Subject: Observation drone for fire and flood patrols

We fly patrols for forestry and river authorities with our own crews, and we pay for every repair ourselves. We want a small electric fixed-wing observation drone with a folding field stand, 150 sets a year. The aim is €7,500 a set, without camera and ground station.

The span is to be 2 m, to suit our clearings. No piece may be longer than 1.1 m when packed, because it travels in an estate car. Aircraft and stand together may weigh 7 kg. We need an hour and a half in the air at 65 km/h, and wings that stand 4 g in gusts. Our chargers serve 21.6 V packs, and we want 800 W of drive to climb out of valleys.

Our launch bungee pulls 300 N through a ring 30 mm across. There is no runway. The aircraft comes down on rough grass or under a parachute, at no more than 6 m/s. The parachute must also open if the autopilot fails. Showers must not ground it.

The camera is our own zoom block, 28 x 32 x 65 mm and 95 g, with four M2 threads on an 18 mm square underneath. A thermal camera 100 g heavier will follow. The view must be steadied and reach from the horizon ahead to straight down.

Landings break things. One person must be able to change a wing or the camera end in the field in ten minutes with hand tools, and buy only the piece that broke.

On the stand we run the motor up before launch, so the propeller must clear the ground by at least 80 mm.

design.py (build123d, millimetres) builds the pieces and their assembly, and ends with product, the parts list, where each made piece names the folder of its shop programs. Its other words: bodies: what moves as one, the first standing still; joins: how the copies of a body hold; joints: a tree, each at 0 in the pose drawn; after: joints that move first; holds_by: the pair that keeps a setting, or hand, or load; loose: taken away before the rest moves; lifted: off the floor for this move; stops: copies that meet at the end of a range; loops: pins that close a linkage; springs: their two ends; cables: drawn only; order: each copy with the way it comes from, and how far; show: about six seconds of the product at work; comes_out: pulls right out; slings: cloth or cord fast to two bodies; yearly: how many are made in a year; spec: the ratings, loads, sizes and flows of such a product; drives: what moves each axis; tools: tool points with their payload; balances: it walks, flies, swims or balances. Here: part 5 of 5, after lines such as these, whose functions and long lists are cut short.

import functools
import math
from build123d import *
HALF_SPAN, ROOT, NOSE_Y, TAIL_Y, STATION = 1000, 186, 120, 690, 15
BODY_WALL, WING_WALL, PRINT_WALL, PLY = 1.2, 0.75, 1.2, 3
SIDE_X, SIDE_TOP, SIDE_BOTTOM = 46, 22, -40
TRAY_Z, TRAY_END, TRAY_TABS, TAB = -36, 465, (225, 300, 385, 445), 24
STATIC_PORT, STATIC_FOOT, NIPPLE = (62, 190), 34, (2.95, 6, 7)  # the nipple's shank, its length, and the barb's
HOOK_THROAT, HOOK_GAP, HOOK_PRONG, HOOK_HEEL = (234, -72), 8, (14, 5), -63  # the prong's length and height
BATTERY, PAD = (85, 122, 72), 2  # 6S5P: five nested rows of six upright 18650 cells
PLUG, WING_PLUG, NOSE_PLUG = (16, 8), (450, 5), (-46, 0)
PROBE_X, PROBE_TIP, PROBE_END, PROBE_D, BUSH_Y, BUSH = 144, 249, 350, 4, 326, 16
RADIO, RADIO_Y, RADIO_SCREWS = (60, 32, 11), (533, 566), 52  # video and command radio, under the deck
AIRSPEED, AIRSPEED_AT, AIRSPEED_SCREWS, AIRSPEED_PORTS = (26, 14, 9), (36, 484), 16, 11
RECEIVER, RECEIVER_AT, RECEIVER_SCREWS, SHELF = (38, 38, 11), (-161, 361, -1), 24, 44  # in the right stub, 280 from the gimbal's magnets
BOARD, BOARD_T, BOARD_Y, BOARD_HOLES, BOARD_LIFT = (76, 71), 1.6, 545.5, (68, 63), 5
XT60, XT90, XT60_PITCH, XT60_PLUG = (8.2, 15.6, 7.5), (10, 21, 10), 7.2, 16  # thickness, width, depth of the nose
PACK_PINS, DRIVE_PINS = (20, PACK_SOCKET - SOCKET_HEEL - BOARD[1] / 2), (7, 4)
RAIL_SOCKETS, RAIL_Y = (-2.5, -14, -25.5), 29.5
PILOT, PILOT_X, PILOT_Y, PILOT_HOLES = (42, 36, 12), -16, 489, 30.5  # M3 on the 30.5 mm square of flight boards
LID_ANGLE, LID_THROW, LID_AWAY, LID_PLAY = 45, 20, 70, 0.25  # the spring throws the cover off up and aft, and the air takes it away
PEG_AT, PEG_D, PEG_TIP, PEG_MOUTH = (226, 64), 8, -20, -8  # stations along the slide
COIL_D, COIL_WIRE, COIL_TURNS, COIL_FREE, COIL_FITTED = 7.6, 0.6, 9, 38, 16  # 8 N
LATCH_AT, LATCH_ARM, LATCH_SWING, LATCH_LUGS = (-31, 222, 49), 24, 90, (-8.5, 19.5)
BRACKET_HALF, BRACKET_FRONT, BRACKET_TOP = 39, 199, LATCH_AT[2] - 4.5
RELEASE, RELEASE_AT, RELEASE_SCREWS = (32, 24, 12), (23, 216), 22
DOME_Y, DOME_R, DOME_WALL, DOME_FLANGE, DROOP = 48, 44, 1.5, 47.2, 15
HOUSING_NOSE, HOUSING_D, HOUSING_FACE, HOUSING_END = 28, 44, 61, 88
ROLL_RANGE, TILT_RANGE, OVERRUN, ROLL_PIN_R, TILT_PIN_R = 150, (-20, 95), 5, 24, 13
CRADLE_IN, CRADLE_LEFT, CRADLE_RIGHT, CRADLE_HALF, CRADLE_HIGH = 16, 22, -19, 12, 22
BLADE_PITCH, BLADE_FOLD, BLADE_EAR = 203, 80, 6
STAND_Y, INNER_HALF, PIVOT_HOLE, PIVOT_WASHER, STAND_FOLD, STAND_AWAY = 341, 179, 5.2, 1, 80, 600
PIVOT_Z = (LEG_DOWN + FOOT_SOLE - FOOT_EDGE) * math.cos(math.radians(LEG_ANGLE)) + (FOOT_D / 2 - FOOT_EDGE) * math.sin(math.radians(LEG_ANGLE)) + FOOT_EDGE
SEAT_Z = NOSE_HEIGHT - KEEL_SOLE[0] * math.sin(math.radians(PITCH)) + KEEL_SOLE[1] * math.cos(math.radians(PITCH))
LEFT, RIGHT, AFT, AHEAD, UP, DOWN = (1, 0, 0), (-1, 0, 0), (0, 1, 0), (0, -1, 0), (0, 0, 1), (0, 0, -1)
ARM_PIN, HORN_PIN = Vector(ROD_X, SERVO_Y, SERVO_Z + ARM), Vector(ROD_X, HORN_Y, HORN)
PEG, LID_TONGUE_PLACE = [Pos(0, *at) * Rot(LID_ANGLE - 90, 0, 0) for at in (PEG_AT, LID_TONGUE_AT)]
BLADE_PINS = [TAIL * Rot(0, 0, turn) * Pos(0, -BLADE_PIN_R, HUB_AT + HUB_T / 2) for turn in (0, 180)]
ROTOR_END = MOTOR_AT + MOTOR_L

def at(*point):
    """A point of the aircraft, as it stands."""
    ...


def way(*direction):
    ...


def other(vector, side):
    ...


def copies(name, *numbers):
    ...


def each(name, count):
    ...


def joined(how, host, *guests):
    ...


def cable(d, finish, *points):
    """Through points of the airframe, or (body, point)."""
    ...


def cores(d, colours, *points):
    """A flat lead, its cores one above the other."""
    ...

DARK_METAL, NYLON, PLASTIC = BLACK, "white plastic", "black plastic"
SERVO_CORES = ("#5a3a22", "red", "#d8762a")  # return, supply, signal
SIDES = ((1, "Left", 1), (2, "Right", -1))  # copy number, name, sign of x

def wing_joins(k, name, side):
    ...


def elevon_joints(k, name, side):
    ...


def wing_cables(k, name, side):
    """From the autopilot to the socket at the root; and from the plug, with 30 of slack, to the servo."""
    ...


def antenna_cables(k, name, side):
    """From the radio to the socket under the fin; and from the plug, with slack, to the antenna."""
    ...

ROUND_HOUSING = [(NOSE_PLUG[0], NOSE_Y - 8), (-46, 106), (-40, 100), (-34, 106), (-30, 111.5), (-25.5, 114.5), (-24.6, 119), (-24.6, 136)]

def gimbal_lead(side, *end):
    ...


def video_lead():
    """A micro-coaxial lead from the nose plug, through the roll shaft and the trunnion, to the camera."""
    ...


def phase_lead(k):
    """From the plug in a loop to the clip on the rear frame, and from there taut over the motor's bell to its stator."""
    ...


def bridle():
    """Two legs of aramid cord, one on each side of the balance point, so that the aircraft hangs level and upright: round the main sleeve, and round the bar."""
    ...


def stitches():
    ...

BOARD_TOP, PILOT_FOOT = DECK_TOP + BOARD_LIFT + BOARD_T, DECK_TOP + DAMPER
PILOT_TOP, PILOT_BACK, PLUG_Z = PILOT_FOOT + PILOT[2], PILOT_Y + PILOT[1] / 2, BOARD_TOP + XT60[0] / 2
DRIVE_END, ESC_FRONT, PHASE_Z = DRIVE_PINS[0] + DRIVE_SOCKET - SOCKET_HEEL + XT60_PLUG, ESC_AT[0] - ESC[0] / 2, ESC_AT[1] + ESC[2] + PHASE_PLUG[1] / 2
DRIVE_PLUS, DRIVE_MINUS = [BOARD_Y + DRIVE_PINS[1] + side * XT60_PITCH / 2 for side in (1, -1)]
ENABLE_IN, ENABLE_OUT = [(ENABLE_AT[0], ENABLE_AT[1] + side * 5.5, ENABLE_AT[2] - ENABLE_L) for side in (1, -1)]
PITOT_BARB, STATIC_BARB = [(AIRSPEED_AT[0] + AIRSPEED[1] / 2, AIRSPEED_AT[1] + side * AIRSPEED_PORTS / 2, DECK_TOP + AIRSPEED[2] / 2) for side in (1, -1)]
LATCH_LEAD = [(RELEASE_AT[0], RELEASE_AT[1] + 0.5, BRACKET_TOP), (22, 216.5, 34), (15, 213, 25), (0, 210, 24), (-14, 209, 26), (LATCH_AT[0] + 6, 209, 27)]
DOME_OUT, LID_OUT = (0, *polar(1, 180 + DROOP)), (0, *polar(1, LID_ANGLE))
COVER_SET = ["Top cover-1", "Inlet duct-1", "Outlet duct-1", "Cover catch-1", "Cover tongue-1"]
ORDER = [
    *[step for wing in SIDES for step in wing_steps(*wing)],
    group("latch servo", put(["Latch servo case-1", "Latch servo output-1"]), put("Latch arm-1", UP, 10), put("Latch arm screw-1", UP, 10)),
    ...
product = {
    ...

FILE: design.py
    "joins": [
        *[join for wing in SIDES for join in wing_joins(*wing)],
        *[join for half in ("Lower shell-1", "Upper shell-1") for join in joined("glue", half, "Nose bulkhead-1", "Front frame-1", "Rear frame-1", "Firewall-1")],
        *joined("glue", "Lower shell-1", "Upper shell-1", "Probe bush-1"), ["Probe-1", "Probe bush-1", "glue"],
        *joined("glue", "Upper shell-1", "Tongue socket-1", "Static boss-1", "Enable holder-1"), ["Enable socket-1", "Enable holder-1", "glue"],
        ["Hose nipple-1", "Probe-1", "glue"], ["Hose nipple-2", "Static boss-1", "glue"], ["Hatch frame-1", "Lower shell-1", "glue"], ["Receiver shelf-1", "Body rib-2", "glue"],
        *joined("glue", "Battery tray-1", "Front frame-1", "Floor doubler-1", "Keel bar-1", *each("Battery tape", 2)),
        *joined("press", "Battery tray-1", *each("Keel nut", 4), *each("Box nut", 4)), *joined("press", "Floor doubler-1", *each("Hook nut", 2)),
        *joined("press", "Nose bulkhead-1", *each("Collar nut", 2)), *joined("press", "Firewall-1", *each("Mount nut", 4)),
        *joined("glue", *COVER_SET),
        ["Socket-3", "Nose bulkhead-1", "glue"], *joined("glue", "Collar-1", "Plug-3", "Dome seat-1"),
        ["Rod antenna-1", "Left fin-1", "glue"], *joined("glue", "Right fin-1", "Video antenna-1", "Antenna cover-1"),
        # Pins and bearing rings are light fits, pressed in with retaining compound
        *joined("press", "Gimbal plate-1", "Stop pin-1", "Stop pin-2"), *joined("press", "Yoke-1", "Roll pin-1", "Stop pin-3"),
        *joined("press", "Roll housing-1", *each("Roll bearing outer", 2)), ["Roll stator-1", "Roll housing-1", "glue"], *joined("glue", "Roll shaft-1", "Encoder magnet-1", "Shaft liner-1"),
        ["Tilt bearing outer-1", "Cradle-1", "press"], ["Tilt bearing inner-1", "Trunnion-1", "glue"], ["Gyro board-1", "Camera-1", "glue"],
        *joined("solder", "Power board-1", "Pack socket-1", "Drive socket-1"), *[[f"{name} plug-1", f"{name} socket-1", "press"] for name in ("Pack", "Drive", "Enable")],
        ["Phase plug-1", "Motor controller-1", "press"], ["Lead clip-1", "Rear frame-1", "clamp"],
        *[join for held in ("Battery-1", *each("Side plate", 2)) for join in joined("tie", held, *each("Battery strap", 2))],
        *[join for held in ("Motor controller-1", "Service hatch-1") for join in joined("tie", held, *each("Controller tie", 2))],
        *joined("press", "Outer frame-1", *copies("Foot", 1, 2)), *joined("press", "Inner frame-1", *copies("Foot", 3, 4)),
    ],
    "joints": [
        {"name": "off the stand", "type": "slide", "on": "airframe", "moves": "stand", "at": [0, STAND_Y, SEAT_Z], "axis": [0, -1, 0], "range": [0, STAND_AWAY], "loose": True},
        {"name": "stand fold", "type": "hinge", "on": "stand", "moves": "stand legs", "at": [0, STAND_Y, PIVOT_Z], "axis": [0, 1, 0], "range": [0, STAND_FOLD],
         "after": {"off the stand": STAND_AWAY}, "lifted": True},
        {"name": "camera roll", "type": "hinge", "on": "airframe", "moves": "yoke", "at": at(0, DOME_Y + HOUSING_FACE, 0), "axis": way(AFT), "range": [-ROLL_RANGE, ROLL_RANGE]},
        {"name": "camera tilt", "type": "hinge", "on": "yoke", "moves": "camera ball", "at": at(0, DOME_Y, 0), "axis": way(LEFT), "range": list(TILT_RANGE)},
        {"name": "propeller", "type": "hinge", "on": "airframe", "moves": "propeller", "at": at(0, TAIL_Y - 20, 0), "axis": way(AFT)},
        # The washer holds a blade with 9 N mm against the 4 of its weight; the blades fly open as the motor starts, and the air folds them with 35
        *[{"name": f"blade {k}", "type": "hinge", "on": "propeller", "moves": f"blade {k}", "at": at(pin.position), "axis": way(side, 0, 0), "range": [0, BLADE_FOLD], "holds_by": [f"Blade washer-{k}", f"Blade-{k}"]}
          for k, side, pin in zip((1, 2), (1, -1), BLADE_PINS)],
        *[joint for wing in SIDES for joint in elevon_joints(*wing)],
        {"name": "latch", "type": "hinge", "on": "airframe", "moves": "latch", "at": at(LATCH_AT), "axis": way(DOWN), "range": [0, LATCH_SWING]},
        # With the camera module off, a finger turns the latch through the bulkhead
        {"name": "lid", "type": "slide", "on": "airframe", "moves": "lid", "at": at(0, *PEG_AT), "axis": way(LID_OUT), "range": [0, LID_AWAY], "after": {"latch": LATCH_SWING},
         "comes_out": True, "holds_by": ["Latch arm-1", "Cover catch-1"]},
    ],
    "stops": [{"joint": f"blade {k}", "at": angle, "between": [f"Blade-{k}", "Propeller hub-1"]} for k in (1, 2) for angle in (0, BLADE_FOLD)],
    "loops": [{"between": [f"{name.lower()} rod", f"{name.lower()} elevon"], "type": "ball", "at": at(other(tuple(HORN_PIN), side)), "axis": way(LEFT)} for _, name, side in SIDES],
    "slings": [["Seat-1", "stand", "stand legs"]],
    "springs": [{"copy": "Lid spring-1", "from": ["airframe", at((PEG * Pos(0, 0, PEG_TIP - COIL_FITTED)).position)], "to": ["lid", at((PEG * Pos(0, 0, PEG_TIP)).position)]}],
    "drives": [
        {"joint": "camera roll", "by": ["Roll stator-1", "Roll rotor-1"], "rated": 0.06, "peak": 0.15, "speed": 120},
        {"joint": "camera tilt", "by": ["Tilt stator-1", "Tilt rotor-1"], "rated": 0.03, "peak": 0.08, "speed": 120},
        {"joint": "propeller", "by": ["Motor stator-1", "Motor rotor-1"], "rated": 0.7, "peak": 0.95, "speed": 55000},
        *[{"joint": f"{name.lower()} servo", "by": [f"Servo case-{k}", f"Servo output-{k}"], "rated": 0.4, "peak": 1.2, "speed": 400} for k, name, _ in SIDES],
        {"joint": "latch", "by": ["Latch servo case-1", "Latch servo output-1"], "rated": 0.15, "peak": 0.4, "speed": 300},
    ],
    "tools": [{"on": "Camera-1", "at": at(0, DOME_Y, 0), "payload_kg": 0.1}],  # a thermal core in place of the day camera is heavier by this
    "balances": True,
    # Rails from the 21.6 V pack, through its 50 A fuse and the power board's shunt; a 7 A fuse on the board feeds the four converters:
    #   21.6 V, 37 A at the throttle limit (9230 rpm, 0.68 N m, 800 W): 12 AWG pair, enable plug in the plus lead (pulled, it cuts the drive), 60 A controller,
    #     three phases through their plug to the propeller motor, which the controller also brakes
    #   12 V 2 A: video transmitter; through the nose plug the gimbal controller, which drives the roll and tilt motors and reads the encoder board, the tilt encoder and the gyro board; camera
    #   7.4 V 3 A, twice: each feeds one of the autopilot's servo rails, and from it one wing plug and its servo (2.3 A stalled)
    #   5 V 2 A: autopilot, and from it the navigation receiver, the airspeed sensor, the command radio and the controller's signal
    # 7.4 V 0.6 A from the release unit's own battery: the latch servo, which opens on the autopilot's command, or when its signal is lost in flight
    # The nose plug's six poles: 12 V, return, gimbal command and reply, video and its screen. The video runs from the camera to the transmitter in coaxial lead
    "cables": [
        *[cable(4, finish, (x, 346, TRAY_Z + PLY + PAD + BATTERY[2]), (x, 353, 48), (x, 368, 51), (x, 436, 50), (x, 464, 45), (x, 483, PLUG_Z + 0.8), (x, BOARD_Y - BOARD[1] / 2 - XT60_PLUG, PLUG_Z))
          for x, finish in ((PACK_PINS[0] - XT60_PITCH / 2, "red rubber"), (PACK_PINS[0] + XT60_PITCH / 2, "black rubber"))],
        cable(4, "red rubber", (DRIVE_END, DRIVE_PLUS, PLUG_Z), (36, DRIVE_PLUS, 34.3), (42, DRIVE_PLUS, 29.5), (43.3, 553, 20), (42, 552, 6), (33, 548, -6), (12, 539, -8), (-25, 525, -8), (-47.5, 520, -10),
              (-68, 517, -13), (-79, 516, -10), ENABLE_IN),
        # The loops in the controller's leads let the service hatch hang 45 below the belly
        cable(4, "red rubber", ENABLE_OUT, (-79, 505, -10), (-68, 507, -13.5), (-47.5, 509, -12), (-36, 504, -16), (-24, 493, -21), (-11, 500, -26), (-8, 518, -28), (-8, ESC_FRONT, -28.5)),
        cable(4, "black rubber", (DRIVE_END, DRIVE_MINUS, PLUG_Z), (36, DRIVE_MINUS, 34.3), (42, DRIVE_MINUS, 29.5), (43.3, 544, 20), (42, 537, 5), (39, 523, -9), (32, 507, -18), (20, 502, -24), (10, 512, -27.5),
              (8, 528, -28.5), (8, ESC_FRONT, -28.5)),
        *[phase_lead(k) for k in (-1, 0, 1)],
        cable(1.6, NYLON, (-11, 497, PILOT_FOOT), (-11, 498, 20), (-9, 497, 0), (-5, 487, -18), (-1, 488, -33), (0, 502, -38), (0, 520, -31), (0, 536, -27), (0, ESC_FRONT, -27)),
        cable(2, NYLON, (-18, 497, PILOT_FOOT), (-18, 498, 20), (-17, 504, 8), (-14, 520, 3), (-14, 548, 3), (-14, 558, SIDE_TOP - RADIO[2])),
        *[cable(2.4, "red rubber", (x, BOARD_Y + RAIL_Y, BOARD_TOP + 6), (x, 572, 42.5), (x, 563, 45), (end, 535, 44), (end, 517, 41.5), (end, PILOT_BACK, 41)) for x, end in zip(RAIL_SOCKETS, (-2.5, -8, -20))],
        cable(2, "red rubber", (RAIL_SOCKETS[2], BOARD_Y - RAIL_Y, BOARD_TOP + 6), (-28, 518, 42), (-35, 524, 42), (-41, 530, 34), (-42, 531, 24), (-38, 530, 17.5), (-RADIO[0] / 2, 529, 16)),
        cable(3, PLASTIC, (RAIL_SOCKETS[1], BOARD_Y - RAIL_Y, BOARD_TOP + 6), (-15.5, 515, 44), (-22, 511, 49.5), (-34, 505, 47), (-46, 494, 36), (-53, 474, 25), (-56, 440, 16), (-58, 350, 10), (-60, 230, 4),
              (-61, 177, 2), (-50, 150, 0), (NOSE_PLUG[0], 140, 0), (NOSE_PLUG[0], NOSE_Y + 12, 0)),
        cable(2, "#d8c020 plastic", (-RADIO[0] / 2, 521, 14), (-36, 520, 12), (-42, 517, 4), (-47.5, 513, 0), (-55, 504, -5), (-57, 480, -14), (-57, 440, -12), (-57, 270, -8), (-61, 200, -7), (-61, 170, -6),
              (-50, 148, -4), (NOSE_PLUG[0], NOSE_Y + 12, -4)),
        cable(2, NYLON, (-29, 481, PILOT_TOP), (-32, 479, 48.5), (-40, 473, 48), (-53, 455, 37), (-62, 420, 24), (-65, 350, 18), (-64, 230, 10), (-62, 177, 8), (-50, 150, 4), (NOSE_PLUG[0], NOSE_Y + 12, 4)),
        cable(2, NYLON, (-29, 487, PILOT_TOP), (-32, 486, 48.5), (-40, 482, 48), (-58, 460, 32), (-80, 420, 17), (-112, 374, 7), (-128, 362, 4.5), (RECEIVER_AT[0] + RECEIVER[0] / 2, RECEIVER_AT[1], 4.5)),
        cable(1.6, NYLON, (PILOT_X + PILOT[0] / 2, 489, 35), (9, 489, 32.5), (15, 488, 28.5), (AIRSPEED_AT[0] - AIRSPEED[1] / 2, 488, 28)),
        cable(2, NYLON, (-23, 476, PILOT_TOP), (-25, 473, 48.5), (-32, 465, 51), (-50, 440, 46), (-54, 400, 38), (-55, 330, 34), (-53, 260, 30), (-47, 215, 27), (-39, 201, 22), (-22, 196, 18), (6, 200, 19), (20, 209, 30),
              (RELEASE_AT[0], RELEASE_AT[1] - 2, BRACKET_TOP)),
        *[cable(1.2, f"{colour} plastic", *[(x, y + 1.2 * k, z) for x, y, z in LATCH_LEAD]) for k, colour in enumerate(SERVO_CORES)],
        *[lead for wing in SIDES for lead in (*wing_cables(*wing), *antenna_cables(*wing))],
        cable(3.5, "clear", (PROBE_X, PROBE_END + 1, 0), (PROBE_X, 364, 0), (134, 392, 6), (102, 440, 18), (80, 478, 22), (62, 489, 28), (52, *PITOT_BARB[1:]), PITOT_BARB),  # pitot hose
        cable(3.5, "clear", (*STATIC_PORT, STATIC_FOOT - 1), (*STATIC_PORT, 26), (62, 196, 16), (63, 212, 12), (66, 300, 12), (66, 430, 16), (63, 458, 17), (60, 474, 23), (52, *STATIC_BARB[1:]), STATIC_BARB),  # static hose
        *bridle(), *stitches(),
        *cores(1.2, ("black", "red", "white", "blue"), *[(x, y, -0.6) for x, y in ROUND_HOUSING], (-22, 144, -0.6), (-17, 146.5, -0.6)),
        video_lead(),
        cable(2, "red rubber", (-14, DOME_Y + ROTOR_END + 2, 0), (-14, 138, 0), (-14, 145.6, 0)),
        cable(1.6, NYLON, (14, 140.5, 0), (14, 143, 0), (14, 145.6, 0)),
        gimbal_lead(1, ("camera ball", (14, DOME_Y, 0))),
        gimbal_lead(-1),
        cable(1.2, NYLON, ("camera ball", (0, 62.7, 20)), ("camera ball", (0, 67, 23)), ("camera ball", (0, 71, 20)), ("camera ball", (0, 71.5, CRADLE_IN))),
    ],
    "order": ORDER,
    "show": [
        {"move": {"blade 1": BLADE_FOLD, "blade 2": BLADE_FOLD, "propeller": 360}, "seconds": 0.8},
        {"move": {"propeller": 1440, "left servo": 22, "right servo": 22, "camera tilt": 85}, "seconds": 1.2, "steady": True},
        {"move": {"propeller": 2520, "left servo": -22, "right servo": 22, "camera roll": 90, "camera tilt": 45}, "seconds": 1.2, "steady": True},
        {"move": {"propeller": 3600, "left servo": 22, "right servo": -22, "camera roll": -90}, "seconds": 1.2, "steady": True},
        {"move": {"propeller": 3960, "left servo": 0, "right servo": 0, "camera roll": 0, "camera tilt": 0, "blade 1": 0, "blade 2": 0}, "seconds": 0.9},
        {"move": {"latch": LATCH_SWING, "off the stand": STAND_AWAY}, "seconds": 0.6},
        {"move": {"lid": LID_THROW}, "seconds": 0.5},
    ],
    "spec": {"grams": 6000, "size": [2000, None, None], "volts": 21.6, "watts": 800,
             "loads": [{"on": "Launch hook-1", "newtons": 300, "way": way(AHEAD), "at": at(0, HOOK_THROAT[0] - HOOK_GAP / 2, HOOK_THROAT[1])}]},
}
